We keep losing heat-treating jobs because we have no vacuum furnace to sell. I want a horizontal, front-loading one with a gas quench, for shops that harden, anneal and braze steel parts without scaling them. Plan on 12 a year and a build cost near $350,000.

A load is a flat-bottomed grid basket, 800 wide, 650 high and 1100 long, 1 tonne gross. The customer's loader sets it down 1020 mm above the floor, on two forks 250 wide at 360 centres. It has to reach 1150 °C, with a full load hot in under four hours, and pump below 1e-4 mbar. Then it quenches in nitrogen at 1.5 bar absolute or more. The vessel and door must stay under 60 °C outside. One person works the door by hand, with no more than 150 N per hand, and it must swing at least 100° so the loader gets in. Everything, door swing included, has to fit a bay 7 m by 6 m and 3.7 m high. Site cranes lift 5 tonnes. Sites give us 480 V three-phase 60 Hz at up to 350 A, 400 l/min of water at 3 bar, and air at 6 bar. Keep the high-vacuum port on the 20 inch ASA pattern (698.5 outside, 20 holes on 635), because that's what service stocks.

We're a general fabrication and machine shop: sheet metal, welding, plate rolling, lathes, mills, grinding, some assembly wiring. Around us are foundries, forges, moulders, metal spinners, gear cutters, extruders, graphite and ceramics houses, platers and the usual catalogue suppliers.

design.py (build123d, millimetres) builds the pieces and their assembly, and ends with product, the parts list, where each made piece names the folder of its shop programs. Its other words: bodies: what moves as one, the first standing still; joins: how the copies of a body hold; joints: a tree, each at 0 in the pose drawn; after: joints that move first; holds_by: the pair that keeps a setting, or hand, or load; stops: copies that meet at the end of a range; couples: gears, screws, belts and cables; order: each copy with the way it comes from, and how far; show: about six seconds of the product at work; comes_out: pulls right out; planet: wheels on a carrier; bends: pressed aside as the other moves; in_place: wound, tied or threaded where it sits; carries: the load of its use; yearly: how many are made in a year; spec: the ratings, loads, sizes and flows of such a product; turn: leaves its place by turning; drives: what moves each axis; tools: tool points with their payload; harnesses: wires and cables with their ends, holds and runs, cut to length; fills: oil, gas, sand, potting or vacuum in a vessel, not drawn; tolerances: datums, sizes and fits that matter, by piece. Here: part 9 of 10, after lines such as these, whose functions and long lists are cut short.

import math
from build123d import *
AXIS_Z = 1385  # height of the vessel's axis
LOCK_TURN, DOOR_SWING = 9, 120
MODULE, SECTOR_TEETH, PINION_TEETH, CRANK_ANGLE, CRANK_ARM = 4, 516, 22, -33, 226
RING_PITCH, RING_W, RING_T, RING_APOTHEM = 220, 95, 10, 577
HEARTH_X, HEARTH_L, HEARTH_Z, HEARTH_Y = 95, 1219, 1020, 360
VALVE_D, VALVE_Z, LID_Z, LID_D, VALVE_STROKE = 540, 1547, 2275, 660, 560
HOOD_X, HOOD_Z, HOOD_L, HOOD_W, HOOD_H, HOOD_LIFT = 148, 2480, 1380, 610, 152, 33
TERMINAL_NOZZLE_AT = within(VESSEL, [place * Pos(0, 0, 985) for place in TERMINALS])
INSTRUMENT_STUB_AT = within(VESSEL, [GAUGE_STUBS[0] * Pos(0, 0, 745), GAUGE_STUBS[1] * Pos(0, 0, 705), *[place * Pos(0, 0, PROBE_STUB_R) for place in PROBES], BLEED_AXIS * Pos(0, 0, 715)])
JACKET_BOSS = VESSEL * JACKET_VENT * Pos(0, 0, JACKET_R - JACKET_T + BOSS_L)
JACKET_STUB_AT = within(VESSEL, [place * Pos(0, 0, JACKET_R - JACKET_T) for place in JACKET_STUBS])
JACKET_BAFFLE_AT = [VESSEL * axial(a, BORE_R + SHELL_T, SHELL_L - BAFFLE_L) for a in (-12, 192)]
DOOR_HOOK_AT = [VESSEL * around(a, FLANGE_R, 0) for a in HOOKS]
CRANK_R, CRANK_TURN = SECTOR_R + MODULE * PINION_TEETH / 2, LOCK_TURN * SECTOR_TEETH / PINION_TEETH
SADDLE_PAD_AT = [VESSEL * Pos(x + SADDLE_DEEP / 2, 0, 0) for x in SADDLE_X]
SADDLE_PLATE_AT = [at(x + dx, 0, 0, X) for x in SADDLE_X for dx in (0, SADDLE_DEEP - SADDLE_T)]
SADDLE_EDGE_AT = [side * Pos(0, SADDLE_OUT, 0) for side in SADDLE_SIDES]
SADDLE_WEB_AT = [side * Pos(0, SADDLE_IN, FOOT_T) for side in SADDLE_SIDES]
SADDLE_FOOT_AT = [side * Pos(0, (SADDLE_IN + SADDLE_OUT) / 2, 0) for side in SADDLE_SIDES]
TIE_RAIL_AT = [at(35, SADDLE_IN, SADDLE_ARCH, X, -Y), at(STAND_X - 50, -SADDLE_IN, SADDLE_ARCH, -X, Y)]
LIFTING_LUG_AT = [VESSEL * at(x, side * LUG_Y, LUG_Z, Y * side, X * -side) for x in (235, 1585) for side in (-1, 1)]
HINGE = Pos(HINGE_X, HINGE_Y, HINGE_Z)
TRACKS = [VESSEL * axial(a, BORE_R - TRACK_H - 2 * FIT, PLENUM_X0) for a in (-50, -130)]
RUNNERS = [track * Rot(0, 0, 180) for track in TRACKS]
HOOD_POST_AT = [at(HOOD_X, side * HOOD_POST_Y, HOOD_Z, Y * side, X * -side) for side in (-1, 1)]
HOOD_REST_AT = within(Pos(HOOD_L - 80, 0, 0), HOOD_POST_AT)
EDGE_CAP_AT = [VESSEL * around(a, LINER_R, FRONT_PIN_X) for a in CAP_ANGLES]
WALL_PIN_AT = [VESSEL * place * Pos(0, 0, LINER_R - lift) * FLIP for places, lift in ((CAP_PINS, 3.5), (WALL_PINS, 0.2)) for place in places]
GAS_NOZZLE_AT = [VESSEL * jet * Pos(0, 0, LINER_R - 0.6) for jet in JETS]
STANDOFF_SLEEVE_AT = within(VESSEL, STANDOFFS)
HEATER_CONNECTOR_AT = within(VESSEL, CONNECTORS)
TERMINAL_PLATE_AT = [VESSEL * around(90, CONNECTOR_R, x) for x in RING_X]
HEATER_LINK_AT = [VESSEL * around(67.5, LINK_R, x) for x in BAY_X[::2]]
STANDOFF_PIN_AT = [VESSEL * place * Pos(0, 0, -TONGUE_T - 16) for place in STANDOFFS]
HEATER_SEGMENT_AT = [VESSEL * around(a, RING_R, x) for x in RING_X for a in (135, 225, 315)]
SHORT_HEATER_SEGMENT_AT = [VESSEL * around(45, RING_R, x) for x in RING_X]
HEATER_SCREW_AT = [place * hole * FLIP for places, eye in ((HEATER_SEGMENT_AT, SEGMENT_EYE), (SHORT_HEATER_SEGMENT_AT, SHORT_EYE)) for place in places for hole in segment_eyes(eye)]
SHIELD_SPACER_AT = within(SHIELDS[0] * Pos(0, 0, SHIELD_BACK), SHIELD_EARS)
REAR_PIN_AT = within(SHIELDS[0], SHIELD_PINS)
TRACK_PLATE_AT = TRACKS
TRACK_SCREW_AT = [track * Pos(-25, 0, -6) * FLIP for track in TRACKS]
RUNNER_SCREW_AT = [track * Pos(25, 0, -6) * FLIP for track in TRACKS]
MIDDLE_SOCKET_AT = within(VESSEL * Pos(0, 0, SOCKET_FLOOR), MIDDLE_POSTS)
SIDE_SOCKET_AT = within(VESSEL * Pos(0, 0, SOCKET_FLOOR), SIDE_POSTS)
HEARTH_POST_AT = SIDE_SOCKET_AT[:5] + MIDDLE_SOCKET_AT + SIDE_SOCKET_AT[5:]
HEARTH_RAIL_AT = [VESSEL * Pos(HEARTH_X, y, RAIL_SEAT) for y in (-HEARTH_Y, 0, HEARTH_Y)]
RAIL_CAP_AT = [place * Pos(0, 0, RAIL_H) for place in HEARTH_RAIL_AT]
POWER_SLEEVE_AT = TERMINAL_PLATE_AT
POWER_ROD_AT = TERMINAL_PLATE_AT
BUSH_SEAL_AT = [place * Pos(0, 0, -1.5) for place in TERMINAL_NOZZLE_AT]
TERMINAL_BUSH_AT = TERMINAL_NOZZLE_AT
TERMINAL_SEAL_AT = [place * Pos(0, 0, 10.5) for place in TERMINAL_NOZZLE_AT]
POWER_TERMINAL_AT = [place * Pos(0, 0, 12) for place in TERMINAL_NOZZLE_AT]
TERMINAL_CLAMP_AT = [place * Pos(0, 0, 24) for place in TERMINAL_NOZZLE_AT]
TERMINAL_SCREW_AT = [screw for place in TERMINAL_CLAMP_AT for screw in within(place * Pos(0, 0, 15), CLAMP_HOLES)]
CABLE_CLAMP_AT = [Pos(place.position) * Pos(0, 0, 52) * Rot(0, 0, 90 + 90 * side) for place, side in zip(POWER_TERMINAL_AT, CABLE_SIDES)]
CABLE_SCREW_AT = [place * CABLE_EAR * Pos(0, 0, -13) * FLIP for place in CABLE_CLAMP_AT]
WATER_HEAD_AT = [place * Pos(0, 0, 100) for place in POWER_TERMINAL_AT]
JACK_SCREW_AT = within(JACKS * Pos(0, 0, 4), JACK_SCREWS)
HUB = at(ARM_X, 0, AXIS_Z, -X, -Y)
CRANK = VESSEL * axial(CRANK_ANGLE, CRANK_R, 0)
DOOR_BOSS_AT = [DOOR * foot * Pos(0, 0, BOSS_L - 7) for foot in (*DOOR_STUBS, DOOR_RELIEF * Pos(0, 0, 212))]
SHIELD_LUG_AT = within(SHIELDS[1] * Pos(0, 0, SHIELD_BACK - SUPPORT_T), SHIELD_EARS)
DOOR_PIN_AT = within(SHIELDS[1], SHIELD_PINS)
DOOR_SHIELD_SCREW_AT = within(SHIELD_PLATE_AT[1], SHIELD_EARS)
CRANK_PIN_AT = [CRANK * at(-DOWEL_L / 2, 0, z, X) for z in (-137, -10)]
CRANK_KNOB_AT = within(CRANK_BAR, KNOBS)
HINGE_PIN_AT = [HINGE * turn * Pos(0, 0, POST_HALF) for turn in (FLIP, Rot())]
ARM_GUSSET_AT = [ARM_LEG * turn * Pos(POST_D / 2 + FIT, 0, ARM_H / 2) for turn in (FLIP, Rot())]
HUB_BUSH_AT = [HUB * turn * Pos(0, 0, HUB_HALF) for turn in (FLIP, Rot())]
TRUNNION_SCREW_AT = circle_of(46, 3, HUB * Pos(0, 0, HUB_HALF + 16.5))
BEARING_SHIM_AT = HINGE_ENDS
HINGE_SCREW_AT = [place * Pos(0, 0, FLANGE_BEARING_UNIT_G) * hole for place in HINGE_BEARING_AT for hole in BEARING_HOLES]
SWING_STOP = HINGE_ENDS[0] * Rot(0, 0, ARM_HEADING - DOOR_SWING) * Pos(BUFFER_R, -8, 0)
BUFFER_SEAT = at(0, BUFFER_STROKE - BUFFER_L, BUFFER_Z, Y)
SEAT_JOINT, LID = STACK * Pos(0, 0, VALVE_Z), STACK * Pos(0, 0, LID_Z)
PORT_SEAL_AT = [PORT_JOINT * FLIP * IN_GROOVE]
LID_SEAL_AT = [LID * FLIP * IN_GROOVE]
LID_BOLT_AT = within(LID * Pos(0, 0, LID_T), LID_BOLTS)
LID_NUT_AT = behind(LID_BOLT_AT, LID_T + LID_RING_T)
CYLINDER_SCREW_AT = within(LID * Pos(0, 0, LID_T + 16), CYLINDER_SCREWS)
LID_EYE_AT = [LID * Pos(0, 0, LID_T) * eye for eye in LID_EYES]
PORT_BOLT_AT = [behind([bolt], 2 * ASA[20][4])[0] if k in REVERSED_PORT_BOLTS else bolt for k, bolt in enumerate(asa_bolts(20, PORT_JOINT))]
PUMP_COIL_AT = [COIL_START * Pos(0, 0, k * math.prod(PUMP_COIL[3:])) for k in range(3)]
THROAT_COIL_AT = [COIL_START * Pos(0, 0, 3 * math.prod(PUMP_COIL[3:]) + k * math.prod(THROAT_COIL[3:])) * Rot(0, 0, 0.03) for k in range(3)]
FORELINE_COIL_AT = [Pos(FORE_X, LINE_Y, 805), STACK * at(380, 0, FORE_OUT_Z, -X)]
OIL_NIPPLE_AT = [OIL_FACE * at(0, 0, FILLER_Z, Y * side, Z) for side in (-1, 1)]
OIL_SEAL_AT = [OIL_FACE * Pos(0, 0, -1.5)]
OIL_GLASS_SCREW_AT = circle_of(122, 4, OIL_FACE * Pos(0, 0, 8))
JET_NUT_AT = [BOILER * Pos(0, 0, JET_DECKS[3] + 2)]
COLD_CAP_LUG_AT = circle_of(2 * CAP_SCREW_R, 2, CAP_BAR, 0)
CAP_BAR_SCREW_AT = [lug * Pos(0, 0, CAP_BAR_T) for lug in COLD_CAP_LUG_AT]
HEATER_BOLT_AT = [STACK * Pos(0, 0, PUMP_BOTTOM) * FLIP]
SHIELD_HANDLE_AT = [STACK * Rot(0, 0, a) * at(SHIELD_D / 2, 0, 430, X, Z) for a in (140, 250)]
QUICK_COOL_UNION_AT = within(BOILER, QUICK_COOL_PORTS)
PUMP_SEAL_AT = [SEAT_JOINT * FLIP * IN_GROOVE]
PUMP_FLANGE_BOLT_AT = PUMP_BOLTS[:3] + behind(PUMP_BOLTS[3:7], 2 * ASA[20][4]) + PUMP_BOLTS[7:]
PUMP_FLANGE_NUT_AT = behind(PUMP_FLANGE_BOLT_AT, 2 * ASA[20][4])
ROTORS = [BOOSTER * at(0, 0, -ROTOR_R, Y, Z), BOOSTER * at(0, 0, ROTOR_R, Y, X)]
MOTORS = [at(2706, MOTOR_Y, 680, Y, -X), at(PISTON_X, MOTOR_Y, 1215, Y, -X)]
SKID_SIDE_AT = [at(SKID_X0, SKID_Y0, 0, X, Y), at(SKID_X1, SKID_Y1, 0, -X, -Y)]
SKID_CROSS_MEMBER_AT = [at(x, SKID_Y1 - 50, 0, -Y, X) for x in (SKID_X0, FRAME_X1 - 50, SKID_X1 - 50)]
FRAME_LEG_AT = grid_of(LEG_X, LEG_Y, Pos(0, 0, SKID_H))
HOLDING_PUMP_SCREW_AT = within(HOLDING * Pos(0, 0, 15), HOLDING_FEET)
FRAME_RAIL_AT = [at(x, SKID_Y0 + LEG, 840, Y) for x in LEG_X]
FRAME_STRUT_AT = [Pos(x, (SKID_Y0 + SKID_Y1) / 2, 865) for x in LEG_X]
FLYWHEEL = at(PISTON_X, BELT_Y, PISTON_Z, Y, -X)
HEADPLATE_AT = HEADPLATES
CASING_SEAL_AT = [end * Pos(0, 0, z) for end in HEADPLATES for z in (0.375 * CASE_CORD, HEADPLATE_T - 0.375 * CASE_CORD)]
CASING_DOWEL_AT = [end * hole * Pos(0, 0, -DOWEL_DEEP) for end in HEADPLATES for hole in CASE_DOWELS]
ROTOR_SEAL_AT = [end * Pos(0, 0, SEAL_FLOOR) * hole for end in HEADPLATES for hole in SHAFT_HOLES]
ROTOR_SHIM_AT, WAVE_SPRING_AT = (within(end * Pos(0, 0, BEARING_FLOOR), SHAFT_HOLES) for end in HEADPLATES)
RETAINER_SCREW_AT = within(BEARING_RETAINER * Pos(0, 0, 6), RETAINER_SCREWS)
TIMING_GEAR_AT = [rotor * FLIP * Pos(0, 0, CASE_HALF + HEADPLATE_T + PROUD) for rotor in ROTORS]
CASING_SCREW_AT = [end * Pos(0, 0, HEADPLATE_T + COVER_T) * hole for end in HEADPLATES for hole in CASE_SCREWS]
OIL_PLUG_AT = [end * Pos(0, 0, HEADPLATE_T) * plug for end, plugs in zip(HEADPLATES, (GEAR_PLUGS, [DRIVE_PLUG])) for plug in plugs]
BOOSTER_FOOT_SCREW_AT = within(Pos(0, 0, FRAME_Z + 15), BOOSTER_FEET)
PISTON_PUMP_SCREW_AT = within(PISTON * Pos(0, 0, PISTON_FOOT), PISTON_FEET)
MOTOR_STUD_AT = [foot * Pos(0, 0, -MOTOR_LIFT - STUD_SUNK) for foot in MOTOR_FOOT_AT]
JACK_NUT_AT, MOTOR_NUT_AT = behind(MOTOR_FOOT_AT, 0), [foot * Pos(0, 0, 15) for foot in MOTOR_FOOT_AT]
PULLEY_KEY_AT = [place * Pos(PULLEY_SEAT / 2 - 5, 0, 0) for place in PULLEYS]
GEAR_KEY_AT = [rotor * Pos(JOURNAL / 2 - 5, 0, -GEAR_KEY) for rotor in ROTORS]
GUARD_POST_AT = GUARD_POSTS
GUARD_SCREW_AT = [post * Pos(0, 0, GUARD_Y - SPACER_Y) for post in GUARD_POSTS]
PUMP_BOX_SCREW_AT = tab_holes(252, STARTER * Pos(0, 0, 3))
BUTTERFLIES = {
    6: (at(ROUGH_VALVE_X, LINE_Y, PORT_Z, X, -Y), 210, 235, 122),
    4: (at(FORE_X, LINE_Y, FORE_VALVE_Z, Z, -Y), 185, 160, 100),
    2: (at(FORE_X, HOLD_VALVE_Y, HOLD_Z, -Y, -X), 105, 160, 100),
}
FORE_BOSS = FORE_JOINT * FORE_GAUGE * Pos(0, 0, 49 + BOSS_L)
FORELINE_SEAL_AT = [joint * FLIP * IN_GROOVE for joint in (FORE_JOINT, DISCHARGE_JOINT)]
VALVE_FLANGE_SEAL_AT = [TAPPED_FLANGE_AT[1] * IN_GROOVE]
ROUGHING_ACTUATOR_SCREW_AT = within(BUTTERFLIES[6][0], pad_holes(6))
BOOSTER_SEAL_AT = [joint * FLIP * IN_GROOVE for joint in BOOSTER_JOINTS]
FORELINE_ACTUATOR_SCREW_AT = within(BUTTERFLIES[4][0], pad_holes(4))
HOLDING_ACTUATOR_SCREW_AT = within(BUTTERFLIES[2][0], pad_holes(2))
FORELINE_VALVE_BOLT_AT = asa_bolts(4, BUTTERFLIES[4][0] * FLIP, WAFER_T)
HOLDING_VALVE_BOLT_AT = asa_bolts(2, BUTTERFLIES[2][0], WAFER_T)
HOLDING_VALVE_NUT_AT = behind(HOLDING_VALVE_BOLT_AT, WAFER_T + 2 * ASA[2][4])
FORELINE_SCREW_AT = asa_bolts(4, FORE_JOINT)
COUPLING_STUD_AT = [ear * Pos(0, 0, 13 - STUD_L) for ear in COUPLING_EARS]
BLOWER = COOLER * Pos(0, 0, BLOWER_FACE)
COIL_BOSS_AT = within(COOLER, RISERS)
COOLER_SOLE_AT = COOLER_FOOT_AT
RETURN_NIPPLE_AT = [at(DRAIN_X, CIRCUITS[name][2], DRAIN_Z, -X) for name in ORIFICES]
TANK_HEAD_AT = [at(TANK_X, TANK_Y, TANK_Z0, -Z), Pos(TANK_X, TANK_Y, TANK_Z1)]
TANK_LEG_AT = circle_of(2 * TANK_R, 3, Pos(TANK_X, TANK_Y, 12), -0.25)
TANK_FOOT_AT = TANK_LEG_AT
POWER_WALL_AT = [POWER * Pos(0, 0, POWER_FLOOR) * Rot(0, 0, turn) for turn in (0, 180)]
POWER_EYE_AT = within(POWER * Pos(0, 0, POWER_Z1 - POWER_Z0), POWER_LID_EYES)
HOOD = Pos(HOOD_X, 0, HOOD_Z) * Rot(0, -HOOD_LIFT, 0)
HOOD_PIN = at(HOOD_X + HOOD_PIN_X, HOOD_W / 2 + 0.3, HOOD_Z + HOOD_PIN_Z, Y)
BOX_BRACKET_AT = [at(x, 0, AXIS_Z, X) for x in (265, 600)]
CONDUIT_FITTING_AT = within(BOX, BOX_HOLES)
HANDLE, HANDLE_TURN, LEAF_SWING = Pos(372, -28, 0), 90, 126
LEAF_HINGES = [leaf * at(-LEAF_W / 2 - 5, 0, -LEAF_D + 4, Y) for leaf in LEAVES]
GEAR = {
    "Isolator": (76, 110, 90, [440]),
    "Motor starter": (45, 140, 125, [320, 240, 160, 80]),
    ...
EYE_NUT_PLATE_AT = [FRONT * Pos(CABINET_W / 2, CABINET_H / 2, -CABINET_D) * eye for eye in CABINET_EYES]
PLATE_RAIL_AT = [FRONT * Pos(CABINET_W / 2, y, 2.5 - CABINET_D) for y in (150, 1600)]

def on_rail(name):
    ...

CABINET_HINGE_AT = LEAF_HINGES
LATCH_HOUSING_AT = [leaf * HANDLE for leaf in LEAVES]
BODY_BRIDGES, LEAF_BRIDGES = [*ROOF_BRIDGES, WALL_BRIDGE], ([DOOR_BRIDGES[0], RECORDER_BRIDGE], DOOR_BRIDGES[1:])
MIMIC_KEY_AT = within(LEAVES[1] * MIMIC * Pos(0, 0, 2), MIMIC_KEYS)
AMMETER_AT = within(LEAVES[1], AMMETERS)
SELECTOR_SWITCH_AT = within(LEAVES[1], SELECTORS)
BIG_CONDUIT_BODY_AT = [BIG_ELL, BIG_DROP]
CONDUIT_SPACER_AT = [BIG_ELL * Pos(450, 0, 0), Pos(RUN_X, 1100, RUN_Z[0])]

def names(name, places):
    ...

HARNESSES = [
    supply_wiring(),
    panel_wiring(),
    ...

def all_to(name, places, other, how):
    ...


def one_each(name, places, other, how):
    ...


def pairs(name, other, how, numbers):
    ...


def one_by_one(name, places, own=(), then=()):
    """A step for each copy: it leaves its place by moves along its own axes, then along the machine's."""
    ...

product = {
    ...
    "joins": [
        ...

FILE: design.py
        *all_to("Sling lug", POWER_EYE_AT, "Power lid-1", "weld"),
        *pairs("Cooler foot", "Exchanger shell", "weld", [(1, 1), (2, 1)]),
        ["Cooler foot-3", "Blower shell-1", "weld"],
        *one_each("Cooler sole", COOLER_SOLE_AT, "Cooler foot", "weld"),
        ["Cooler box pad-2", "Exchanger shell-1", "weld"],
        ["Cooler box pad-1", "Blower shell-1", "weld"],
        ["Blower feedthrough-1", "Blower shell-1", "weld"],
        ["Blower conduit-1", "Blower terminal box-1", "weld"],
        ["Vent pipe-1", "Exchanger shell-1", "weld"],
        ["Gas valve-1", "Vent pipe-1", "weld"],
        ["Vent stack-1", "Gas valve-1", "weld"],
        ["Return riser-1", "Return duct-1", "weld"],
        ["Return leg-1", "Return riser-1", "weld"],
        *all_to("Coil boss", COIL_BOSS_AT, "Exchanger shell-1", "weld"),
        ["Drain drop-1", "Coil union-1", "weld"],
        ["Feed drop-1", "Coil union-2", "weld"],
        ["Drain manifold-1", "Drain drop-1", "weld"],
        ["Drain cap-1", "Drain manifold-1", "weld"],
        *all_to("Return nipple", RETURN_NIPPLE_AT, "Drain manifold-1", "weld"),
        ["Drain union-1", "Drain manifold-1", "weld"],
        ["Feed manifold-1", "Feed drop-1", "weld"],
        ["Feed cap-1", "Feed manifold-1", "weld"],
        ["Water valve-1", "Feed manifold-1", "weld"],
        ["Feed riser-1", "Water valve-1", "weld"],
        ["Flow switch plate-1", "Drain drop-1", "weld"],
        *all_to("Tank head", TANK_HEAD_AT, "Tank shell-1", "weld"),
        ["Tank filling valve-1", "Tank head-1", "weld"],
        *all_to("Tank leg", TANK_LEG_AT, "Tank shell-1", "weld"),
        *one_each("Foot plate", TANK_FOOT_AT, "Tank leg", "weld"),
        ["Tank pipe-1", "Tank head-2", "weld"],
        ["Tank safety valve-1", "Tank pipe-1", "weld"],
        ["Tank stop valve-1", "Tank pipe-1", "weld"],
        ["Gas valve-2", "Tank stop valve-1", "weld"],
        ["Backfill pipe-1", "Gas valve-2", "weld"],
        ["Backfill pipe-1", "Return duct-1", "weld"],
        *pairs("Power floor", "Stand beam", "weld", [(1, 1), (1, 2)]),
        *all_to("Power wall", POWER_WALL_AT, "Power floor-1", "weld"),
        ["Power wall-1", "Power wall-2", "weld"],
        ["Hood end-1", "Terminal hood-1", "weld"],
        *all_to("Box bracket", BOX_BRACKET_AT, "Jacket-1", "weld"),
        *pairs("Junction box", "Box bracket", "weld", [(1, 1), (1, 2)]),
        ["Box lip-1", "Junction box-1", "weld"],
        *all_to("Conduit fitting", CONDUIT_FITTING_AT, "Junction box-1", "snap"),
        ["Box hinge-1", "Junction box-1", "weld"],
        ["Box hinge-1", "Box cover-1", "weld"],
        ["Wireway elbow-1", "Junction box-1", "weld"],
        ["Wireway-1", "Wireway elbow-1", "weld"],
        ["Wireway bracket-1", "Wireway-1", "weld"],
        ["Jacket-1", "Wireway bracket-1", "weld"],
        ["Service plate-1", "Jacket-1", "weld"],
        ["Air receiver-1", "Saddle plate-2", "weld"],
        ["Probe box pad-1", "Jacket-1", "weld"],
        *all_to("Eye nut plate", EYE_NUT_PLATE_AT, "Cabinet body-1", "weld"),
        *all_to("Tie bridge", BODY_BRIDGES, "Cabinet body-1", "weld"),
        *all_to("Tie bridge", LEAF_BRIDGES[0], "Left cabinet door-1", "weld"),
        *all_to("Tie bridge", LEAF_BRIDGES[1], "Right cabinet door-1", "weld"),
        *all_to("Plate rail", PLATE_RAIL_AT, "Cabinet body-1", "weld"),
        *[join for name in GEAR for join in all_to(name, on_rail(name), "Mounting rail-1", "snap")],
        *all_to("Motor starter", on_rail("Motor starter"), "Starter busbar-1", "snap"),
        ["Cabinet front-1", "Cabinet body-1", "weld"],
        ["Vacuum readout-1", "Cabinet body-1", "rests"],
        ["Alarm sounder-1", "Cabinet body-1", "snap"],
        *all_to("Cabinet hinge", CABINET_HINGE_AT, "Cabinet front-1", "weld"),
        ["Cabinet hinge leaf-1", "Left cabinet door-1", "weld"],
        ["Cabinet hinge leaf-2", "Right cabinet door-1", "weld"],
        ["Latch housing-1", "Left cabinet door-1", "snap"],
        ["Latch housing-2", "Right cabinet door-1", "snap"],
        ["Recorder-1", "Recorder plate-1", "snap"],
        ["Programmer-1", "Left cabinet door-1", "snap"],
        ["High-limit unit-1", "Left cabinet door-1", "snap"],
        *all_to("Mimic key", MIMIC_KEY_AT, "Mimic panel-1", "snap"),
        ["Alarm lamps-1", "Mimic panel-1", "snap"],
        ["Vacuum controller-1", "Right cabinet door-1", "snap"],
        *all_to("Ammeter", AMMETER_AT, "Right cabinet door-1", "snap"),
        *all_to("Selector switch", SELECTOR_SWITCH_AT, "Right cabinet door-1", "snap"),
        ["Stop button-1", "Right cabinet door-1", "snap"],
        ["Big conduit body-1", "Control riser-1", "weld"],
        *all_to("Big conduit body", BIG_CONDUIT_BODY_AT, "Control conduit-1", "weld"),
        ["Big conduit body-2", "Control drop-1", "weld"],
        ["Small conduit body-1", "Conduit riser-1", "weld"],
        ["Small conduit body-1", "Firing conduit-1", "weld"],
        ["Small conduit body-2", "Signal conduit-1", "weld"],
        ["Small conduit body-2", "Conduit riser-2", "weld"],
        ["Control riser-1", "Junction box-1", "weld"],
        ["Control drop-1", "Cabinet body-1", "weld"],
        *all_to("Conduit spacer", CONDUIT_SPACER_AT, "Control conduit-1", "weld"),
        *pairs("Signal conduit", "Conduit spacer", "weld", [(1, 1), (1, 2)]),
        ["Conduit riser-2", "Cabinet body-1", "weld"],
        ["Conduit riser-3", "Cabinet body-1", "weld"],
        ["Conduit riser-1", "Junction box-1", "weld"],
        ["Firing conduit-1", "Power wall-2", "weld"],
        ["Skid conduit-1", "Pump terminal box-1", "weld"],
    ],
    "joints": [
        {"name": "door swing", "type": "hinge", "on": "frame", "moves": "arm", "at": HINGE.position, "axis": [0, 0, -1], "range": [0, DOOR_SWING], "after": {"crank": CRANK_TURN}, "holds_by": "hand"},
        {"name": "door lock", "type": "hinge", "on": "arm", "moves": "door", "at": HUB.position, "axis": [1, 0, 0], "range": [0, LOCK_TURN], "holds_by": ["Door seal-1", "Vessel flange-1"]},
        {"name": "crank", "type": "hinge", "on": "door", "moves": "crank", "at": (CRANK * Pos(0, 0, -80)).position, "axis": [1, 0, 0], "range": [0, CRANK_TURN]},
        {"name": "main valve", "type": "slide", "on": "frame", "moves": "main disc", "at": LID.position, "axis": [0, 0, 1], "range": [0, VALVE_STROKE]},
        {"name": "roughing valve", "type": "hinge", "on": "frame", "moves": "roughing disc", "at": BUTTERFLIES[6][0].position, "axis": [0, -1, 0], "range": [0, 90]},
        {"name": "foreline valve", "type": "hinge", "on": "frame", "moves": "foreline disc", "at": BUTTERFLIES[4][0].position, "axis": [0, -1, 0], "range": [0, 90]},
        {"name": "holding valve", "type": "hinge", "on": "frame", "moves": "holding disc", "at": BUTTERFLIES[2][0].position, "axis": [-1, 0, 0], "range": [0, 90]},
        {"name": "booster motor", "type": "hinge", "on": "frame", "moves": "booster motor", "at": MOTORS[0].position, "axis": [0, 1, 0]},
        {"name": "drive rotor", "type": "hinge", "on": "frame", "moves": "drive rotor", "at": ROTORS[0].position, "axis": [0, 1, 0]},

        {"name": "idler rotor", "type": "hinge", "on": "frame", "moves": "idler rotor", "at": ROTORS[1].position, "axis": [0, 1, 0]},
        {"name": "piston motor", "type": "hinge", "on": "frame", "moves": "piston motor", "at": MOTORS[1].position, "axis": [0, 1, 0]},
        {"name": "piston pump", "type": "hinge", "on": "frame", "moves": "piston pump", "at": FLYWHEEL.position, "axis": [0, 1, 0]},
        {"name": "blower", "type": "hinge", "on": "frame", "moves": "blower", "at": BLOWER.position, "axis": [0, 1, 0]},
        {"name": "hood pin", "type": "slide", "on": "frame", "moves": "hood pin", "at": HOOD_PIN.position, "axis": [0, 1, 0], "range": [0, 24], "comes_out": True},
        {"name": "hood", "type": "hinge", "on": "frame", "moves": "hood", "at": HOOD.position, "axis": [0, 1, 0], "range": [0, HOOD_LIFT], "after": {"hood pin": 24}, "holds_by": ["Hood pin-1", "Terminal hood-1"]},
        {"name": "left cabinet door", "type": "hinge", "on": "frame", "moves": "left leaf", "at": LEAF_HINGES[0].position, "axis": [0, 0, -1], "range": [0, LEAF_SWING], "after": {"left handle": HANDLE_TURN}, "holds_by": "hand"},
        {"name": "right cabinet door", "type": "hinge", "on": "frame", "moves": "right leaf", "at": LEAF_HINGES[1].position, "axis": [0, 0, -1], "range": [0, LEAF_SWING], "after": {"right handle": HANDLE_TURN}, "holds_by": "hand"},
        {"name": "left handle", "type": "hinge", "on": "left leaf", "moves": "left handle", "at": LATCH_HOUSING_AT[0].position, "axis": [0, 1, 0], "range": [0, HANDLE_TURN], "holds_by": ["Latch housing-1", "Cabinet handle-1"]},
        {"name": "right handle", "type": "hinge", "on": "right leaf", "moves": "right handle", "at": LATCH_HOUSING_AT[1].position, "axis": [0, 1, 0], "range": [0, HANDLE_TURN], "holds_by": ["Latch housing-2", "Cabinet handle-2"]},
    ],
    "stops": [
        {"joint": "door swing", "at": 0, "between": ["Door flange-1", "Vessel flange-1"]},
        {"joint": "door swing", "at": DOOR_SWING, "between": ["Arm gusset-1", "Swing stop-1"]},
        {"joint": "door lock", "at": 0, "between": ["Crank bracket-1", "Door hook-8"]},
        {"joint": "door lock", "at": LOCK_TURN, "between": ["Unlock stop-1", "Door hook-8"]},
        {"joint": "main valve", "at": 0, "between": ["Valve disc-1", "Valve seat-1"]},
        {"joint": "main valve", "at": VALVE_STROKE, "between": ["Valve rod-1", "Valve cylinder-1"]},
        {"joint": "hood", "at": 0, "between": ["Terminal hood-1", "Hood post-1"]},
        {"joint": "hood", "at": HOOD_LIFT, "between": ["Terminal hood-1", "Hood rest-1"]},
    ],
    "bends": [["Swing buffer-1", "Arm gusset-1"]],
    "couples": [
        {"follows": "door lock", "drive": "crank", "ratio": PINION_TEETH / SECTOR_TEETH, "between": ["Lock sector-1", "Lock pinion-1"], "planet": True},
        {"follows": "drive rotor", "drive": "booster motor", "between": ["Small pulley-1", "Booster motor pulley-1"], "belt": "Booster belt-1"},
        {"follows": "idler rotor", "drive": "drive rotor", "ratio": -1, "between": ["Timing gear-2", "Timing gear-1"]},
        {"follows": "piston pump", "drive": "piston motor", "between": ["Flywheel-1", "Small pulley-2"], "belt": "Piston belt-1"},
    ],
    "drives": [
        {"joint": "main valve", "by": ["Valve cylinder-1", "Valve rod-1"], "rated": 2700, "peak": 3000, "speed": 150, "brake": False},
        {"joint": "roughing valve", "by": ["Roughing actuator-1", "Roughing actuator shaft-1"], "rated": 90, "peak": 90, "speed": 90, "brake": False},
        {"joint": "foreline valve", "by": ["Small actuator-1", "Small actuator shaft-1"], "rated": 40, "peak": 40, "speed": 90, "brake": False},
        {"joint": "holding valve", "by": ["Small actuator-2", "Small actuator shaft-2"], "rated": 40, "peak": 40, "speed": 90, "brake": False},
        {"joint": "booster motor", "by": ["Pump motor-1", "Pump motor shaft-1"], "rated": 41, "peak": 95, "speed": 10500, "brake": False},
        {"joint": "piston motor", "by": ["Pump motor-2", "Pump motor shaft-2"], "rated": 41, "peak": 95, "speed": 10500, "brake": False},
        {"joint": "blower", "by": ["Blower motor-1", "Blower motor shaft-1"], "rated": 100, "peak": 230, "speed": 21240, "brake": False},
    ],
    "tools": [{"on": "Rail cap-2", "at": [HEARTH_X + HEARTH_L / 2, 0, HEARTH_Z], "payload_kg": 1130}],
    "carries": [{"on": names("Rail cap", RAIL_CAP_AT), "newtons": 11100}],
    # Supplies, and the way to each load
    #   480 V three-phase 60 Hz, 240 A, from the building through a gland in the power supply's floor to the main breaker (Mains);
    #   the breaker also trips when the cabinet's isolator takes the 120 V from its release; both earth screws stand in the steel floor
    #     heater zones 3 x 50 kVA: Heat feed, contactor fused 225 A, Zone feeds, fuses 125 A, thyristor controller, transformer, two Heater cables each at 65 V 770 A
    #     blower 37 kW: Blower feed, starter fused 70 A, Blower cable, terminal box, feedthrough, Blower motor cable
    #   480 V three-phase 43 A, from the building to the cabinet's isolator (Cabinet supply)
    #     booster and piston pump 7.5 kW each, holding pump 0.75 kW, boiler 12 kW: motor starters, Control trunk, pump terminal box
    #   120 V 8 A, control transformer: instruments; by the safety relay and the controller's outputs all contactor coils,
    #     the solenoid bank, and the backfill, vent, bleed and vacuum break valves (Control trunk, junction box)
    #   24 V 5 A, DC supply: controller, mimic panel, door switch, reed switches, pressure transmitter and seven water switches (Control trunk, junction box)
    #   Thermocouples and vacuum gauges: Signal trunk; the vacuum controller's set points start the booster (ROUGH) and open the main valve (VAC)
    #   The stop button drops every contactor and valve; the high-limit unit lies in the heat contactor's coil circuit
    #   The programmer's three events and the high-limit unit's alarm are inputs of the controller (Left door, Panel)
    "harnesses": HARNESSES,
    "fills": [
        {"in": "Jacket-1", "of": "water", "litres": 150},
        {"in": "Rear outer head-1", "of": "water", "litres": 54},
        {"in": "Door outer head-1", "of": "water", "litres": 55},
        {"in": "Pump body-1", "of": "silicone oil", "litres": 7},
        {"in": "Gear cover-1", "of": "mineral oil", "litres": 1.5},
        {"in": "Headplate-2", "of": "mineral oil", "litres": 0.85},
    ],
    "order": [
        {"group": "vessel", "steps": [
            {"put": ["Inner shell-1"]},
            {"put": ["Vessel flange-1"], "from": [-1, 0, 0], "travel": 100},
            {"put": ["Rear inner head-1"], "from": [1, 0, 0], "travel": 100},
            *one_by_one("Jacket baffle", JACKET_BAFFLE_AT, own=[(-40, 0, 0)]),
            {"put": ["Jacket-1"], "from": [1, 0, 0], "travel": 2100},
            {"put": ["Rear outer head-1"], "from": [1, 0, 0], "travel": 400},
            {"put": ["Pumping nozzle-1"], "from": [0, -1, 0], "travel": 700},
            {"put": ["Sensor nozzle-1"], "from": [0, -1, 0], "travel": 100},
            {"put": ["Gas inlet nozzle-1"], "from": [0, 1, 0], "travel": 250},
            {"put": ["Gas outlet nozzle-1"], "from": [1, 0, 0], "travel": 150},
            {"put": ["Duct coil-1"], "from": [1, 0, 0], "travel": 100},
            {"put": names("Terminal nozzle", TERMINAL_NOZZLE_AT), "from": [0, 0, 1], "travel": 100},
            *one_by_one("Instrument stub", INSTRUMENT_STUB_AT, own=[(0, 0, 160)]),
            *one_by_one("Jacket stub", JACKET_STUB_AT, own=[(0, 0, 30)]),
            *one_by_one("Threaded boss", [JACKET_BOSS], own=[(0, 0, 30)]),
            *one_by_one("Jacket vent", [JACKET_BOSS], own=[(0, 0, 30)]),
            {"put": names("Door hook", DOOR_HOOK_AT), "from": [-1, 0, 0], "travel": 120},
            {"put": ["Lock sector-1"], "from": [0, -0.8387, -0.5446], "travel": 40},
            {"put": names("Saddle pad", SADDLE_PAD_AT), "from": [0, 0, -1], "travel": 800},
            {"put": names("Saddle plate", SADDLE_PLATE_AT), "from": [0, 0, -1], "travel": 800},
            *one_by_one("Saddle edge", SADDLE_EDGE_AT, own=[(0, 60, 0)]),
            *one_by_one("Saddle web", SADDLE_WEB_AT, own=[(0, -40, 0)]),
            {"put": names("Saddle foot", SADDLE_FOOT_AT), "from": [0, 0, -1], "travel": 40},
            *one_by_one("Tie rail", TIE_RAIL_AT, own=[(150, 0, 0)]),
            {"put": names("Lifting lug", LIFTING_LUG_AT), "from": [0, 0, 1], "travel": 40},
            {"put": ["Lower hinge bracket-1"], "from": [0, 1, 0], "travel": 300},
            {"put": ["Upper hinge bracket-1"], "from": [0, 1, 0], "travel": 300},
            {"put": ["Hinge gusset-1"], "from": [0, 1, 0], "travel": 300},
            {"put": ["Hinge gusset-2"], "from": [0, 1, 0], "travel": 300},
            *one_by_one("Zone track", TRACKS, own=[(100, 0, 0)]),
            {"put": ["Jack bracket-1"], "from": [-1, 0, 0], "travel": 200},
            {"put": ["Port flange-1"], "from": [0, -1, 0], "travel": 60},
            {"put": ["Relief nozzle-1"], "from": [0, 0, 1], "travel": 200},
            {"put": ["Tapped flange-1"], "from": [0, 0, 1], "travel": 60},
            {"put": ["Sensor flange-1"], "from": [0, -1, 0], "travel": 60},
            {"put": ["Duct seal flange-1"], "from": [1, 0, 0], "travel": 60},
            {"put": names("Hood post", HOOD_POST_AT), "from": [0, 0, 1], "travel": 40},
            {"put": names("Hood rest", HOOD_REST_AT), "from": [0, 0, 1], "travel": 40},
            {"put": ["Inlet seal-1"], "from": [0, -1, 0], "travel": 120},
            {"put": ["Swing stop-1"], "from": [0, 0, 1], "travel": 40},
        ]},
        {"put": ["@vessel"], "from": [0, 0, 1], "travel": 100},
        *one_by_one("Swing buffer", [SWING_STOP * BUFFER_SEAT], own=[(0, 0, 30)]),
        {"group": "hot zone", "steps": [
            {"put": ["Support cylinder-1"]},
            {"put": ["Plenum ring-1"], "from": [-1, 0, 0], "travel": 100},
            {"put": ["Plenum ring-2"], "from": [1, 0, 0], "travel": 100},
            {"put": ["Plenum shell-1"], "from": [1, 0, 0], "travel": 1400},
            *one_by_one("Zone track", RUNNERS, own=[(40, 0, 0)]),
            {"put": [*names("Middle socket", MIDDLE_SOCKET_AT), *names("Side socket", SIDE_SOCKET_AT)], "from": [0, 0, -1], "travel": 160},
            {"put": ["Wall blanket-1"], "from": [-1, 0, 0], "travel": 1400},
            {"put": ["Middle blanket-1"], "from": [-1, 0, 0], "travel": 1400},
            {"put": ["Inner blanket-1"], "from": [-1, 0, 0], "travel": 1400},
            {"put": ["Wall liner-1"], "from": [-1, 0, 0], "travel": 1400},
            *one_by_one("Edge cap", EDGE_CAP_AT, then=[(-80, 0, 0)]),
            *one_by_one("Retainer pin", WALL_PIN_AT, own=[(0, 0, 80)]),
            *one_by_one("Gas nozzle", GAS_NOZZLE_AT, own=[(0, 0, -90)]),
            *one_by_one("Standoff sleeve", STANDOFF_SLEEVE_AT, own=[(0, 0, -100)]),
            *one_by_one("Heater connector", HEATER_CONNECTOR_AT, own=[(0, 0, -40)]),
            {"put": names("Terminal plate", TERMINAL_PLATE_AT), "from": [0, 0, -1], "travel": 40},
            *one_by_one("Heater link", HEATER_LINK_AT, own=[(0, 0, -60)]),
            *one_by_one("Standoff pin", STANDOFF_PIN_AT, own=[(0, 0, -150)]),
            *one_by_one("Heater segment", HEATER_SEGMENT_AT, own=[(-RING_PITCH / 2, 0, 0)]),
            *one_by_one("Short heater segment", SHORT_HEATER_SEGMENT_AT, own=[(-RING_PITCH / 2, 0, 0)]),
            *one_by_one("Heater screw", HEATER_SCREW_AT, own=[(0, 0, 35)]),
            {"put": names("Shield spacer", SHIELD_SPACER_AT), "from": [1, 0, 0], "travel": 30},
            {"group": "rear shield", "steps": [
                {"put": ["Shield plate-1"]},
                {"put": ["Shield rim-1"], "from": [-1, 0, 0], "travel": 80},
                {"put": ["Shield blanket-1"], "from": [-1, 0, 0], "travel": 80},
                {"put": ["Shield liner-1"], "from": [-1, 0, 0], "travel": 80},
                {"put": names("Retainer pin", REAR_PIN_AT), "from": [-1, 0, 0], "travel": 80},
            ]},
            {"put": ["@rear shield"], "from": [1, 0, 0], "travel": 120},
            {"put": names("Power sleeve", POWER_SLEEVE_AT), "from": [0, 0, 1], "travel": 170},
        ]},
        {"put": ["@hot zone"], "from": [-1, 0, 0], "travel": 1700},
        {"put": names("Track plate", TRACK_PLATE_AT), "from": [-1, 0, 0], "travel": 250},
        {"put": names("Hex screw M10x20", TRACK_SCREW_AT), "from": [-1, 0, 0], "travel": 250},
        {"put": names("Hex screw M10x20", RUNNER_SCREW_AT), "from": [-1, 0, 0], "travel": 250},
        {"put": names("Hearth post", HEARTH_POST_AT), "from": [0, 0, 1], "travel": 400},
        {"put": names("Hearth rail", HEARTH_RAIL_AT), "from": [0, 0, 1], "travel": 80},
        {"put": names("Rail cap", RAIL_CAP_AT), "from": [0, 0, 1], "travel": 40},
        {"put": names("Power rod", POWER_ROD_AT), "from": [0, 0, 1], "travel": 400},
        {"put": names("O-ring 66x4", BUSH_SEAL_AT), "from": [0, 0, 1], "travel": 30},
        {"put": names("Terminal bush", TERMINAL_BUSH_AT), "from": [0, 0, 1], "travel": 120},
        {"put": names("O-ring 66x4", TERMINAL_SEAL_AT), "from": [0, 0, 1], "travel": 30},
        {"put": names("Power terminal", POWER_TERMINAL_AT), "from": [0, 0, 1], "travel": 220},
        {"put": names("Terminal clamp", TERMINAL_CLAMP_AT), "from": [0, 0, 1], "travel": 110},
        {"put": names("Terminal screw", TERMINAL_SCREW_AT), "from": [0, 0, 1], "travel": 70},
        {"put": names("Cable clamp", CABLE_CLAMP_AT), "from": [0, 0, 1], "travel": 60},
        *one_by_one("Hex screw M12x30", CABLE_SCREW_AT, own=[(0, 0, 40)]),
        {"put": names("Water head", WATER_HEAD_AT), "from": [0, 0, 1], "travel": 210},
        {"put": ["Jack panel-1"], "from": [-1, 0, 0], "travel": 250},
        {"put": names("Button screw M5x8", JACK_SCREW_AT), "from": [-1, 0, 0], "travel": 250},
        {"group": "door", "steps": [
            {"put": ["Door flange-1"]},
            {"put": ["Door inner head-1"], "from": [-1, 0, 0], "travel": 60},
            {"put": ["Door outer head-1"], "from": [-1, 0, 0], "travel": 400},
            {"put": ["Trunnion-1"], "from": [-1, 0, 0], "travel": 80},
            {"put": ["Sight port-1"], "from": [-1, 0, 0], "travel": 110},
            *one_by_one("Threaded boss", DOOR_BOSS_AT, own=[(0, 0, 30)]),
            {"put": ["Sling lug-1"], "from": [0, 0, 1], "travel": 40},
            {"put": ["Unlock stop-1"], "from": [-1, 0, 0], "travel": 40},
            {"put": ["Crank bracket-1"], "from": [-1, 0, 0], "travel": 60},
            {"put": ["Crank sleeve-1"], "from": [-1, 0, 0], "travel": 60},
            {"put": names("Shield lug", SHIELD_LUG_AT), "from": [1, 0, 0], "travel": 100},
            {"put": ["Crank bush-1"], "from": [-1, 0, 0], "travel": 30},
            {"put": ["Crank bush-2"], "from": [1, 0, 0], "travel": 30},
            {"group": "door shield", "steps": [
                {"put": ["Shield plate-2"]},
                {"put": ["Shield rim-2"], "from": [1, 0, 0], "travel": 80},
                {"put": ["Shield blanket-2"], "from": [1, 0, 0], "travel": 80},
                {"put": ["Shield liner-2"], "from": [1, 0, 0], "travel": 80},
                {"put": names("Retainer pin", DOOR_PIN_AT), "from": [1, 0, 0], "travel": 80},
            ]},
            {"put": ["@door shield"], "from": [1, 0, 0], "travel": 120},
            {"put": names("Hex screw M10x20", DOOR_SHIELD_SCREW_AT), "from": [1, 0, 0], "travel": 100},
            {"put": ["Door seal-1"], "from": [1, 0, 0], "travel": 100},
        ]},
        {"put": ["@door"], "turn": {"at": [0, 0, AXIS_Z], "axis": [1, 0, 0], "angle": LOCK_TURN}, "from": [-1, 0, 0], "travel": 300},
        {"put": ["Crank shaft-1"], "from": [-1, 0, 0], "travel": 240},
        {"put": ["Lock pinion-1"], "from": [1, 0, 0], "travel": 80},
        {"put": ["Crank hub-1"], "from": [-1, 0, 0], "travel": 60},
        *one_by_one("Dowel pin", CRANK_PIN_AT, own=[(0, 0, -60)]),
        {"put": ["Crank bar-1"], "from": [-1, 0, 0], "travel": 60},
        *one_by_one("Crank knob", CRANK_KNOB_AT, own=[(0, 0, 40)]),
        {"group": "arm", "steps": [
            {"put": ["Hinge post-1"]},
            *one_by_one("Hinge pin", HINGE_PIN_AT, own=[(0, 0, 50)]),
            {"put": ["Arm leg-1"], "from": [-0.8361, -0.5486, 0], "travel": 100},
            *one_by_one("Arm gusset", ARM_GUSSET_AT, own=[(60, 0, 0)]),
            {"put": ["Arm beam-1"], "from": [0, -1, 0], "travel": 100},
            {"put": ["Arm nose-1"], "from": [0, -1, 0], "travel": 100},
            {"put": ["Door hub-1"], "from": [-1, 0, 0], "travel": 160},
            *one_by_one("Hub bush", HUB_BUSH_AT, own=[(0, 0, 60)]),
            {"put": ["Flange bearing unit housing-1", "Flange bearing unit inner ring-1"], "from": [0, 0, -1], "travel": 90},
            {"put": ["Flange bearing unit housing-2", "Flange bearing unit inner ring-2"], "from": [0, 0, 1], "travel": 90},
        ]},
        {"put": ["@arm"], "from": [-1, 0, 0], "travel": 400},
        {"put": ["Trunnion cap-1"], "from": [-1, 0, 0], "travel": 40},
        {"put": names("Hex screw M12x30", TRUNNION_SCREW_AT), "from": [-1, 0, 0], "travel": 50},
        {"put": names("Bearing shim", BEARING_SHIM_AT), "from": [-1, 0, 0], "travel": 250},
        *one_by_one("Hex screw M16x45", HINGE_SCREW_AT, own=[(0, 0, 50)]),
        {"put": names("O-ring 560x7", PORT_SEAL_AT), "from": [0, -1, 0], "travel": 30},
        {"group": "main valve", "steps": [
            {"put": ["Valve seat-1"]},
            {"put": ["Valve body-1"], "from": [0, 0, 1], "travel": 50},
            {"put": ["Valve neck-1"], "from": [0, 1, 0], "travel": 250},
            {"put": ["Neck flange-1"], "from": [0, 1, 0], "travel": 60},
            {"put": ["Roughing stub-1"], "from": [1, 0, 0], "travel": 60},
            {"put": ["Lid ring-1"], "from": [0, 0, 1], "travel": 50},
            {"put": ["Valve cooling tube-1"], "from": [-0.5, -0.866, 0], "travel": 300},
            {"group": "disc", "steps": [{"put": ["Valve disc-1"]}, {"put": ["Disc seal-1"], "from": [0, 0, -1], "travel": 20}]},
            {"put": ["@disc"], "from": [0, 0, 1], "travel": 750},
            {"put": names("O-ring 560x7", LID_SEAL_AT), "from": [0, 0, 1], "travel": 30},
            {"put": ["Valve lid-1"], "from": [0, 0, 1], "travel": 60},
            *one_by_one("Hex screw M16x90", LID_BOLT_AT, own=[(0, 0, 95)]),
            *one_by_one("Hex nut M16", LID_NUT_AT, own=[(0, 0, 30)]),
            {"put": ["Rod seal-1"], "from": [0, 0, 1], "travel": 30},
            {"put": ["Valve cylinder-1", "Valve rod-1"], "from": [0, 0, 1], "travel": 750},
            {"put": names("Hex screw M12x30", CYLINDER_SCREW_AT), "from": [0, 0, 1], "travel": 40},
            {"put": names("Eye bolt", LID_EYE_AT), "from": [0, 0, 1], "travel": 40},
        ]},
        {"put": ["@main valve"], "from": [0, -1, 0], "travel": 200},
        *one_by_one("Port bolt", PORT_BOLT_AT, own=[(0, 0, 64)]),
        {"group": "diffusion pump", "steps": [
            {"put": ["Pump body-1"]},
            *one_by_one("Pump coil", PUMP_COIL_AT, own=[(0, 0, 900)]),
            *one_by_one("Throat coil", THROAT_COIL_AT, own=[(0, 0, 650)]),
            {"put": ["Pump flange-1"], "from": [0, 0, 1], "travel": 60},
            {"put": ["Boiler floor-1"], "from": [0, 0, -1], "travel": 40},
            {"put": ["Quick-cool band-1"], "from": [0, 0, -1], "travel": 40},
            {"put": names("Cold cap lug", COLD_CAP_LUG_AT), "from": [0, 0, 1], "travel": 250},
            {"group": "elbow", "steps": [
                {"put": ["Foreline elbow-1"]},
                *one_by_one("Foreline coil", FORELINE_COIL_AT, own=[(0, 0, 200)]),
                {"put": ["Tapped flange-3"], "from": [0, 0, 1], "travel": 40},
            ]},
            {"put": ["@elbow"], "from": [1, 0, 0], "travel": 80},
            {"put": ["Oil port-1"], "from": [0.866, -0.5, 0], "travel": 40},
            *one_by_one("Oil nipple", OIL_NIPPLE_AT, own=[(0, 0, 90)], then=[(173, -100, 0)]),
            *one_by_one("O-ring 66x4", OIL_SEAL_AT, own=[(0, 0, 20)]),
            {"put": ["Oil glass-1"], "from": [0.866, -0.5, 0], "travel": 40},
            *one_by_one("Hex screw M10x20", OIL_GLASS_SCREW_AT, own=[(0, 0, 35)]),
            {"put": ["Jet rod-1"], "from": [0, 0, 1], "travel": 1150},
            {"put": ["Boiler chimney-1"], "from": [0, 0, 1], "travel": 1150},
            {"put": ["Lower jet-1"], "from": [0, 0, 1], "travel": 850},
            {"put": ["Middle jet-1"], "from": [0, 0, 1], "travel": 600},
            {"put": ["Top jet-1"], "from": [0, 0, 1], "travel": 300},
            {"put": names("Hex nut M12", JET_NUT_AT), "from": [0, 0, 1], "travel": 200},
            {"group": "cold cap", "steps": [{"put": ["Cold cap-1"]}, {"put": ["Cold cap bar-1"], "from": [0, 0, 1], "travel": 20}]},
            {"put": ["@cold cap"], "from": [0, 0, 1], "travel": 320},
            {"put": names("Hex screw M12x30", CAP_BAR_SCREW_AT), "from": [0, 0, 1], "travel": 220},
            {"put": ["Boiler heater-1"], "from": [0, 0, -1], "travel": 60},
            {"put": ["Boiler shield-1"], "from": [0, 0, -1], "travel": 500},
            {"put": ["Boiler pan-1"], "from": [0, 0, -1], "travel": 200},
            {"put": names("Hex screw M16x90", HEATER_BOLT_AT), "from": [0, 0, -1], "travel": 100},
            *one_by_one("Shield handle", SHIELD_HANDLE_AT, own=[(0, 0, 30)]),
            *one_by_one("Quick-cool union", QUICK_COOL_UNION_AT, own=[(0, 0, 30)]),
            {"put": names("O-ring 560x7", PUMP_SEAL_AT), "from": [0, 0, 1], "travel": 30},
        ]},
        {"put": ["@diffusion pump"], "from": [0, 0, -1], "travel": 100},
        *one_by_one("Pump flange bolt", PUMP_FLANGE_BOLT_AT, own=[(0, 0, 95)]),
        *one_by_one("Pump flange nut", PUMP_FLANGE_NUT_AT, own=[(0, 0, 42)])[4:],  # those under the neck come first, while a spanner has room
        *one_by_one("Pump flange nut", PUMP_FLANGE_NUT_AT, own=[(0, 0, 42)])[:4],
        {"group": "pump skid", "steps": [
            {"put": names("Skid side", SKID_SIDE_AT)},
            {"put": names("Skid cross member", SKID_CROSS_MEMBER_AT), "from": [0, 0, 1], "travel": 120},
            {"put": names("Frame leg", FRAME_LEG_AT), "from": [0, 0, 1], "travel": 60},
            {"put": ["Skid deck-1"], "from": [0, 0, 1], "travel": 950},
            {"put": ["Holding pump-1"], "from": [0, 0, 1], "travel": 950},
            *one_by_one("Hex screw M12x30", HOLDING_PUMP_SCREW_AT, own=[(0, 0, 31)]),
            {"put": ["Motor shelf-1"], "from": [0, 0, 1], "travel": 500},
            {"put": ["Frame top-1"], "from": [0, 0, 1], "travel": 60},
            {"put": ["Frame brace-1"], "from": [-1, 0, 0], "travel": 40},
            {"put": names("Frame rail", FRAME_RAIL_AT), "from": [-1, 0, 0], "travel": 90},
            {"put": names("Frame strut", FRAME_STRUT_AT), "from": [-1, 0, 0], "travel": 90},
            {"group": "booster", "steps": [
                {"put": ["Booster casing-1"]},
                *one_by_one("Dowel pin", CASING_DOWEL_AT, own=[(0, 0, 40)]),
                {"put": ["Drive rotor-1"], "from": [0, 1, 0], "travel": 600},
                {"put": ["Idler rotor-1"], "from": [0, 1, 0], "travel": 800},
                *one_by_one("Casing seal", CASING_SEAL_AT, own=[(0, 0, 220)])[::2],
                *one_by_one("Headplate", HEADPLATE_AT, own=[(0, 0, 220)]),
                *one_by_one("Casing seal", CASING_SEAL_AT, own=[(0, 0, 120)])[1::2],
                *one_by_one("Rotor seal", ROTOR_SEAL_AT, own=[(0, 0, 150)]),
                *one_by_one("Rotor shim", ROTOR_SHIM_AT, own=[(0, 0, 150)]),
                *one_by_one("Wave spring", WAVE_SPRING_AT, own=[(0, 0, 150)]),
                {"put": ["Rotor bearing outer ring-1", "Rotor bearing inner ring-1"], "from": [0, -1, 0], "travel": 90},
                {"put": ["Rotor bearing outer ring-2", "Rotor bearing inner ring-2"], "from": [0, 1, 0], "travel": 140},
                {"put": ["Rotor bearing outer ring-3", "Rotor bearing inner ring-3"], "from": [0, -1, 0], "travel": 90},
                {"put": ["Rotor bearing outer ring-4", "Rotor bearing inner ring-4"], "from": [0, 1, 0], "travel": 90},
                {"put": ["Bearing retainer-1"], "from": [0, -1, 0], "travel": 60},
                {"put": names("Hex screw M10x20", RETAINER_SCREW_AT), "from": [0, -1, 0], "travel": 30},
                *one_by_one("Pulley key", GEAR_KEY_AT, own=[(6, 0, 0), (0, 0, -80)]),
                *one_by_one("Timing gear", TIMING_GEAR_AT, own=[(0, 0, 60)]),
                {"put": ["Gear cover-1"], "from": [0, -1, 0], "travel": 80},
                {"put": ["Oil slinger-1"], "from": [0, 1, 0], "travel": 120},
                {"group": "drive end cover", "steps": [{"put": ["Drive end cover-1"]}, {"put": ["Rotor seal-5"], "from": [0, -1, 0], "travel": 40}]},
                {"put": ["@drive end cover"], "from": [0, 1, 0], "travel": 120},
                *one_by_one("Casing screw", CASING_SCREW_AT, own=[(0, 0, 135)]),
                *one_by_one("Oil plug", OIL_PLUG_AT, own=[(0, 0, 30)]),
            ]},
            {"put": ["@booster"], "from": [0, 0, 1], "travel": 200},
            *one_by_one("Hex screw M12x30", BOOSTER_FOOT_SCREW_AT, own=[(0, 0, 31)]),
            {"put": ["Piston pump-1", "Piston pump shaft-1"], "from": [0, 0, 1], "travel": 200},
            *one_by_one("Hex screw M12x30", PISTON_PUMP_SCREW_AT, own=[(0, 0, 31)]),
            *one_by_one("Stud M12x150", MOTOR_STUD_AT, then=[(0, 0, 115), (0, 400, 0)])[::-1],
            *one_by_one("Hex nut M12", JACK_NUT_AT, then=[(0, 0, 75), (0, 400, 0)]),
            {"put": ["Pump motor-1", "Pump motor cowl-1", "Pump motor shaft-1"], "path": [[0, 0, 60], [0, 500, 0]]},
            {"put": ["Pump motor-2", "Pump motor cowl-2", "Pump motor shaft-2"], "from": [0, 0, 1], "travel": 100},

            *one_by_one("Hex nut M12", MOTOR_NUT_AT, then=[(0, 0, 42), (0, 400, 0)]),
            {"put": names("Guard post", GUARD_POST_AT), "from": [0, 1, 0], "travel": 60},
            {"put": ["Booster guard back-1", "Piston guard back-1"], "from": [0, 1, 0], "travel": 120},
            *one_by_one("Pulley key", PULLEY_KEY_AT, own=[(20, 0, 0)]),
            {"put": ["Booster motor pulley-1"], "from": [0, 1, 0], "travel": 70},
            {"put": ["Small pulley-1"], "from": [0, 1, 0], "travel": 70},
            {"put": ["Small pulley-2"], "from": [0, 1, 0], "travel": 70},
            {"put": ["Flywheel-1"], "from": [0, 1, 0], "travel": 70},
            {"put": ["Booster belt-1"], "in_place": "wound"},
            {"put": ["Piston belt-1"], "in_place": "wound"},
            {"put": ["Booster guard-1"], "from": [0, 1, 0], "travel": 60},
            {"put": ["Booster guard rim-1"], "from": [0, 1, 0], "travel": 120},
            {"put": ["Piston guard-1"], "from": [0, 1, 0], "travel": 60},
            {"put": ["Piston guard rim-1"], "from": [0, 1, 0], "travel": 120},
            {"put": names("Hex screw M8x14", GUARD_SCREW_AT), "from": [0, 1, 0], "travel": 30},
            {"put": ["Pump terminal box-1"], "from": [0, -1, 0], "travel": 60},
            {"put": names("Button screw M6x12", PUMP_BOX_SCREW_AT), "from": [0, -1, 0], "travel": 130},
        ]},
        {"put": ["@pump skid"], "from": [1, 0, 0], "travel": 300},
        {"put": ["Roughing flange-1"], "from": [1, 0, 0], "travel": 40},
        {"put": names("O-ring 150x7", FORELINE_SEAL_AT), "from": [0, 0, 1], "travel": 30},
        {"group": "roughing valve", "steps": [
            {"put": ["Roughing valve body-1"]},
            {"put": ["Roughing seat-1"], "from": [1, 0, 0], "travel": 60},
            {"put": ["Roughing disc-1"], "from": [1, 0, 0], "travel": 60},
            {"put": ["Roughing stem-1"], "from": [0, -1, 0], "travel": 330},
            {"put": ["Roughing actuator-1", "Roughing actuator shaft-1"], "from": [0, -1, 0], "travel": 40},
            *one_by_one("Cap screw M6x20", ROUGHING_ACTUATOR_SCREW_AT, own=[(0, 0, 25)]),
        ]},
        {"put": ["@roughing valve"], "from": [1, 0, 0], "travel": 40},
        *one_by_one("Booster seal", BOOSTER_SEAL_AT, own=[(0, 0, -20)]),
        {"group": "booster inlet", "steps": [
            {"put": ["Booster inlet-1"]},
            {"put": ["Inlet flange-1"], "from": [1, 0, 0], "travel": 40},
            {"put": ["Lower drop-1"], "from": [0, 0, 1], "travel": 60},
            {"put": ["Coupling ring-1"], "from": [0, 0, 1], "travel": 80},
            {"put": ["Coupling sleeve-1"], "from": [0, 0, 1], "travel": 80},
        ]},
        {"put": ["@booster inlet"], "from": [-1, 0, 0], "travel": 60},
        {"group": "foreline", "steps": [
            {"put": ["Foreline riser-1"]},
            *one_by_one("Threaded boss", [FORE_BOSS], own=[(0, 0, 30)]),
            {"put": ["Foreline flange-1"], "from": [0, 0, -1], "travel": 40},
            {"put": ["Foreline flange-2"], "from": [0, 0, 1], "travel": 40},
            {"put": ["Holding stub-1"], "from": [0, -1, 0], "travel": 40},
            {"put": ["Holding flange-1"], "from": [0, -1, 0], "travel": 40},
            {"group": "foreline valve", "steps": [
                {"put": ["Foreline valve body-1"]},
                {"put": ["Foreline seat-1"], "from": [0, 0, 1], "travel": 60},
                {"put": ["Foreline disc-1"], "from": [0, 0, 1], "travel": 60},
                {"put": ["Foreline stem-1"], "from": [0, -1, 0], "travel": 330},
                {"put": ["Small actuator-1", "Small actuator shaft-1"], "from": [0, -1, 0], "travel": 40},
                *one_by_one("Cap screw M6x20", FORELINE_ACTUATOR_SCREW_AT, own=[(0, 0, 25)]),
            ]},
            {"put": ["@foreline valve"], "from": [0, 0, 1], "travel": 40},
            {"group": "holding valve", "steps": [
                {"put": ["Holding valve body-1"]},
                {"put": ["Holding seat-1"], "from": [0, -1, 0], "travel": 60},
                {"put": ["Holding disc-1"], "from": [0, -1, 0], "travel": 60},
                {"put": ["Holding stem-1"], "from": [-1, 0, 0], "travel": 330},
                {"put": ["Small actuator-2", "Small actuator shaft-2"], "from": [-1, 0, 0], "travel": 40},
                *one_by_one("Cap screw M6x20", HOLDING_ACTUATOR_SCREW_AT, own=[(0, 0, 25)]),
            ]},
            {"put": ["@holding valve"], "from": [0, -1, 0], "travel": 40},
            {"group": "roughing line", "steps": [
                {"put": ["Roughing header-1"]},
                {"put": ["Roughing flange-2"], "from": [-1, 0, 0], "travel": 40},
                {"put": ["Foreline stub-1"], "from": [0, 0, -1], "travel": 40},
                {"put": ["Tapped flange-2"], "from": [0, 0, -1], "travel": 40},
                {"put": names("O-ring 150x7", VALVE_FLANGE_SEAL_AT), "from": [0, 0, -1], "travel": 20},
                {"put": ["Upper drop-1"], "from": [0, 0, -1], "travel": 40},
                {"put": ["Coupling ring-2"], "from": [0, 0, -1], "travel": 80},
            ]},
            {"put": ["@roughing line"], "from": [0, 0, 1], "travel": 60},
            *one_by_one("Hex screw M16x90", FORELINE_VALVE_BOLT_AT, own=[(0, 0, 112), (60, 0, 0)]),
            {"group": "holding elbow", "steps": [
                {"put": ["Holding pipe-1"]},
                {"put": ["Holding flange-2"], "from": [0, 1, 0], "travel": 40},
                {"put": ["Holding spout-1"], "from": [0, 0, -1], "travel": 40},
            ]},
            {"put": ["@holding elbow"], "from": [0, -1, 0], "travel": 60},
            *one_by_one("Hex screw M16x90", HOLDING_VALVE_BOLT_AT, own=[(0, 0, 111), (80, 0, 0)]),
            *one_by_one("Hex nut M16", HOLDING_VALVE_NUT_AT, own=[(0, 0, 33), (80, 0, 0)]),
            {"put": ["Foreline gauge-1"], "from": [-1, 0, 0], "travel": 20},
        ]},
        {"put": ["@foreline"], "path": [[0, 0, 70], [130, 0, 0], [0, -900, 0]]},
        *one_by_one("Hex screw M16x45", FORELINE_SCREW_AT, own=[(0, 0, 60), (120, 0, 0)]),
        *one_by_one("Stud M12x150", COUPLING_STUD_AT, own=[(0, 0, 145)]),
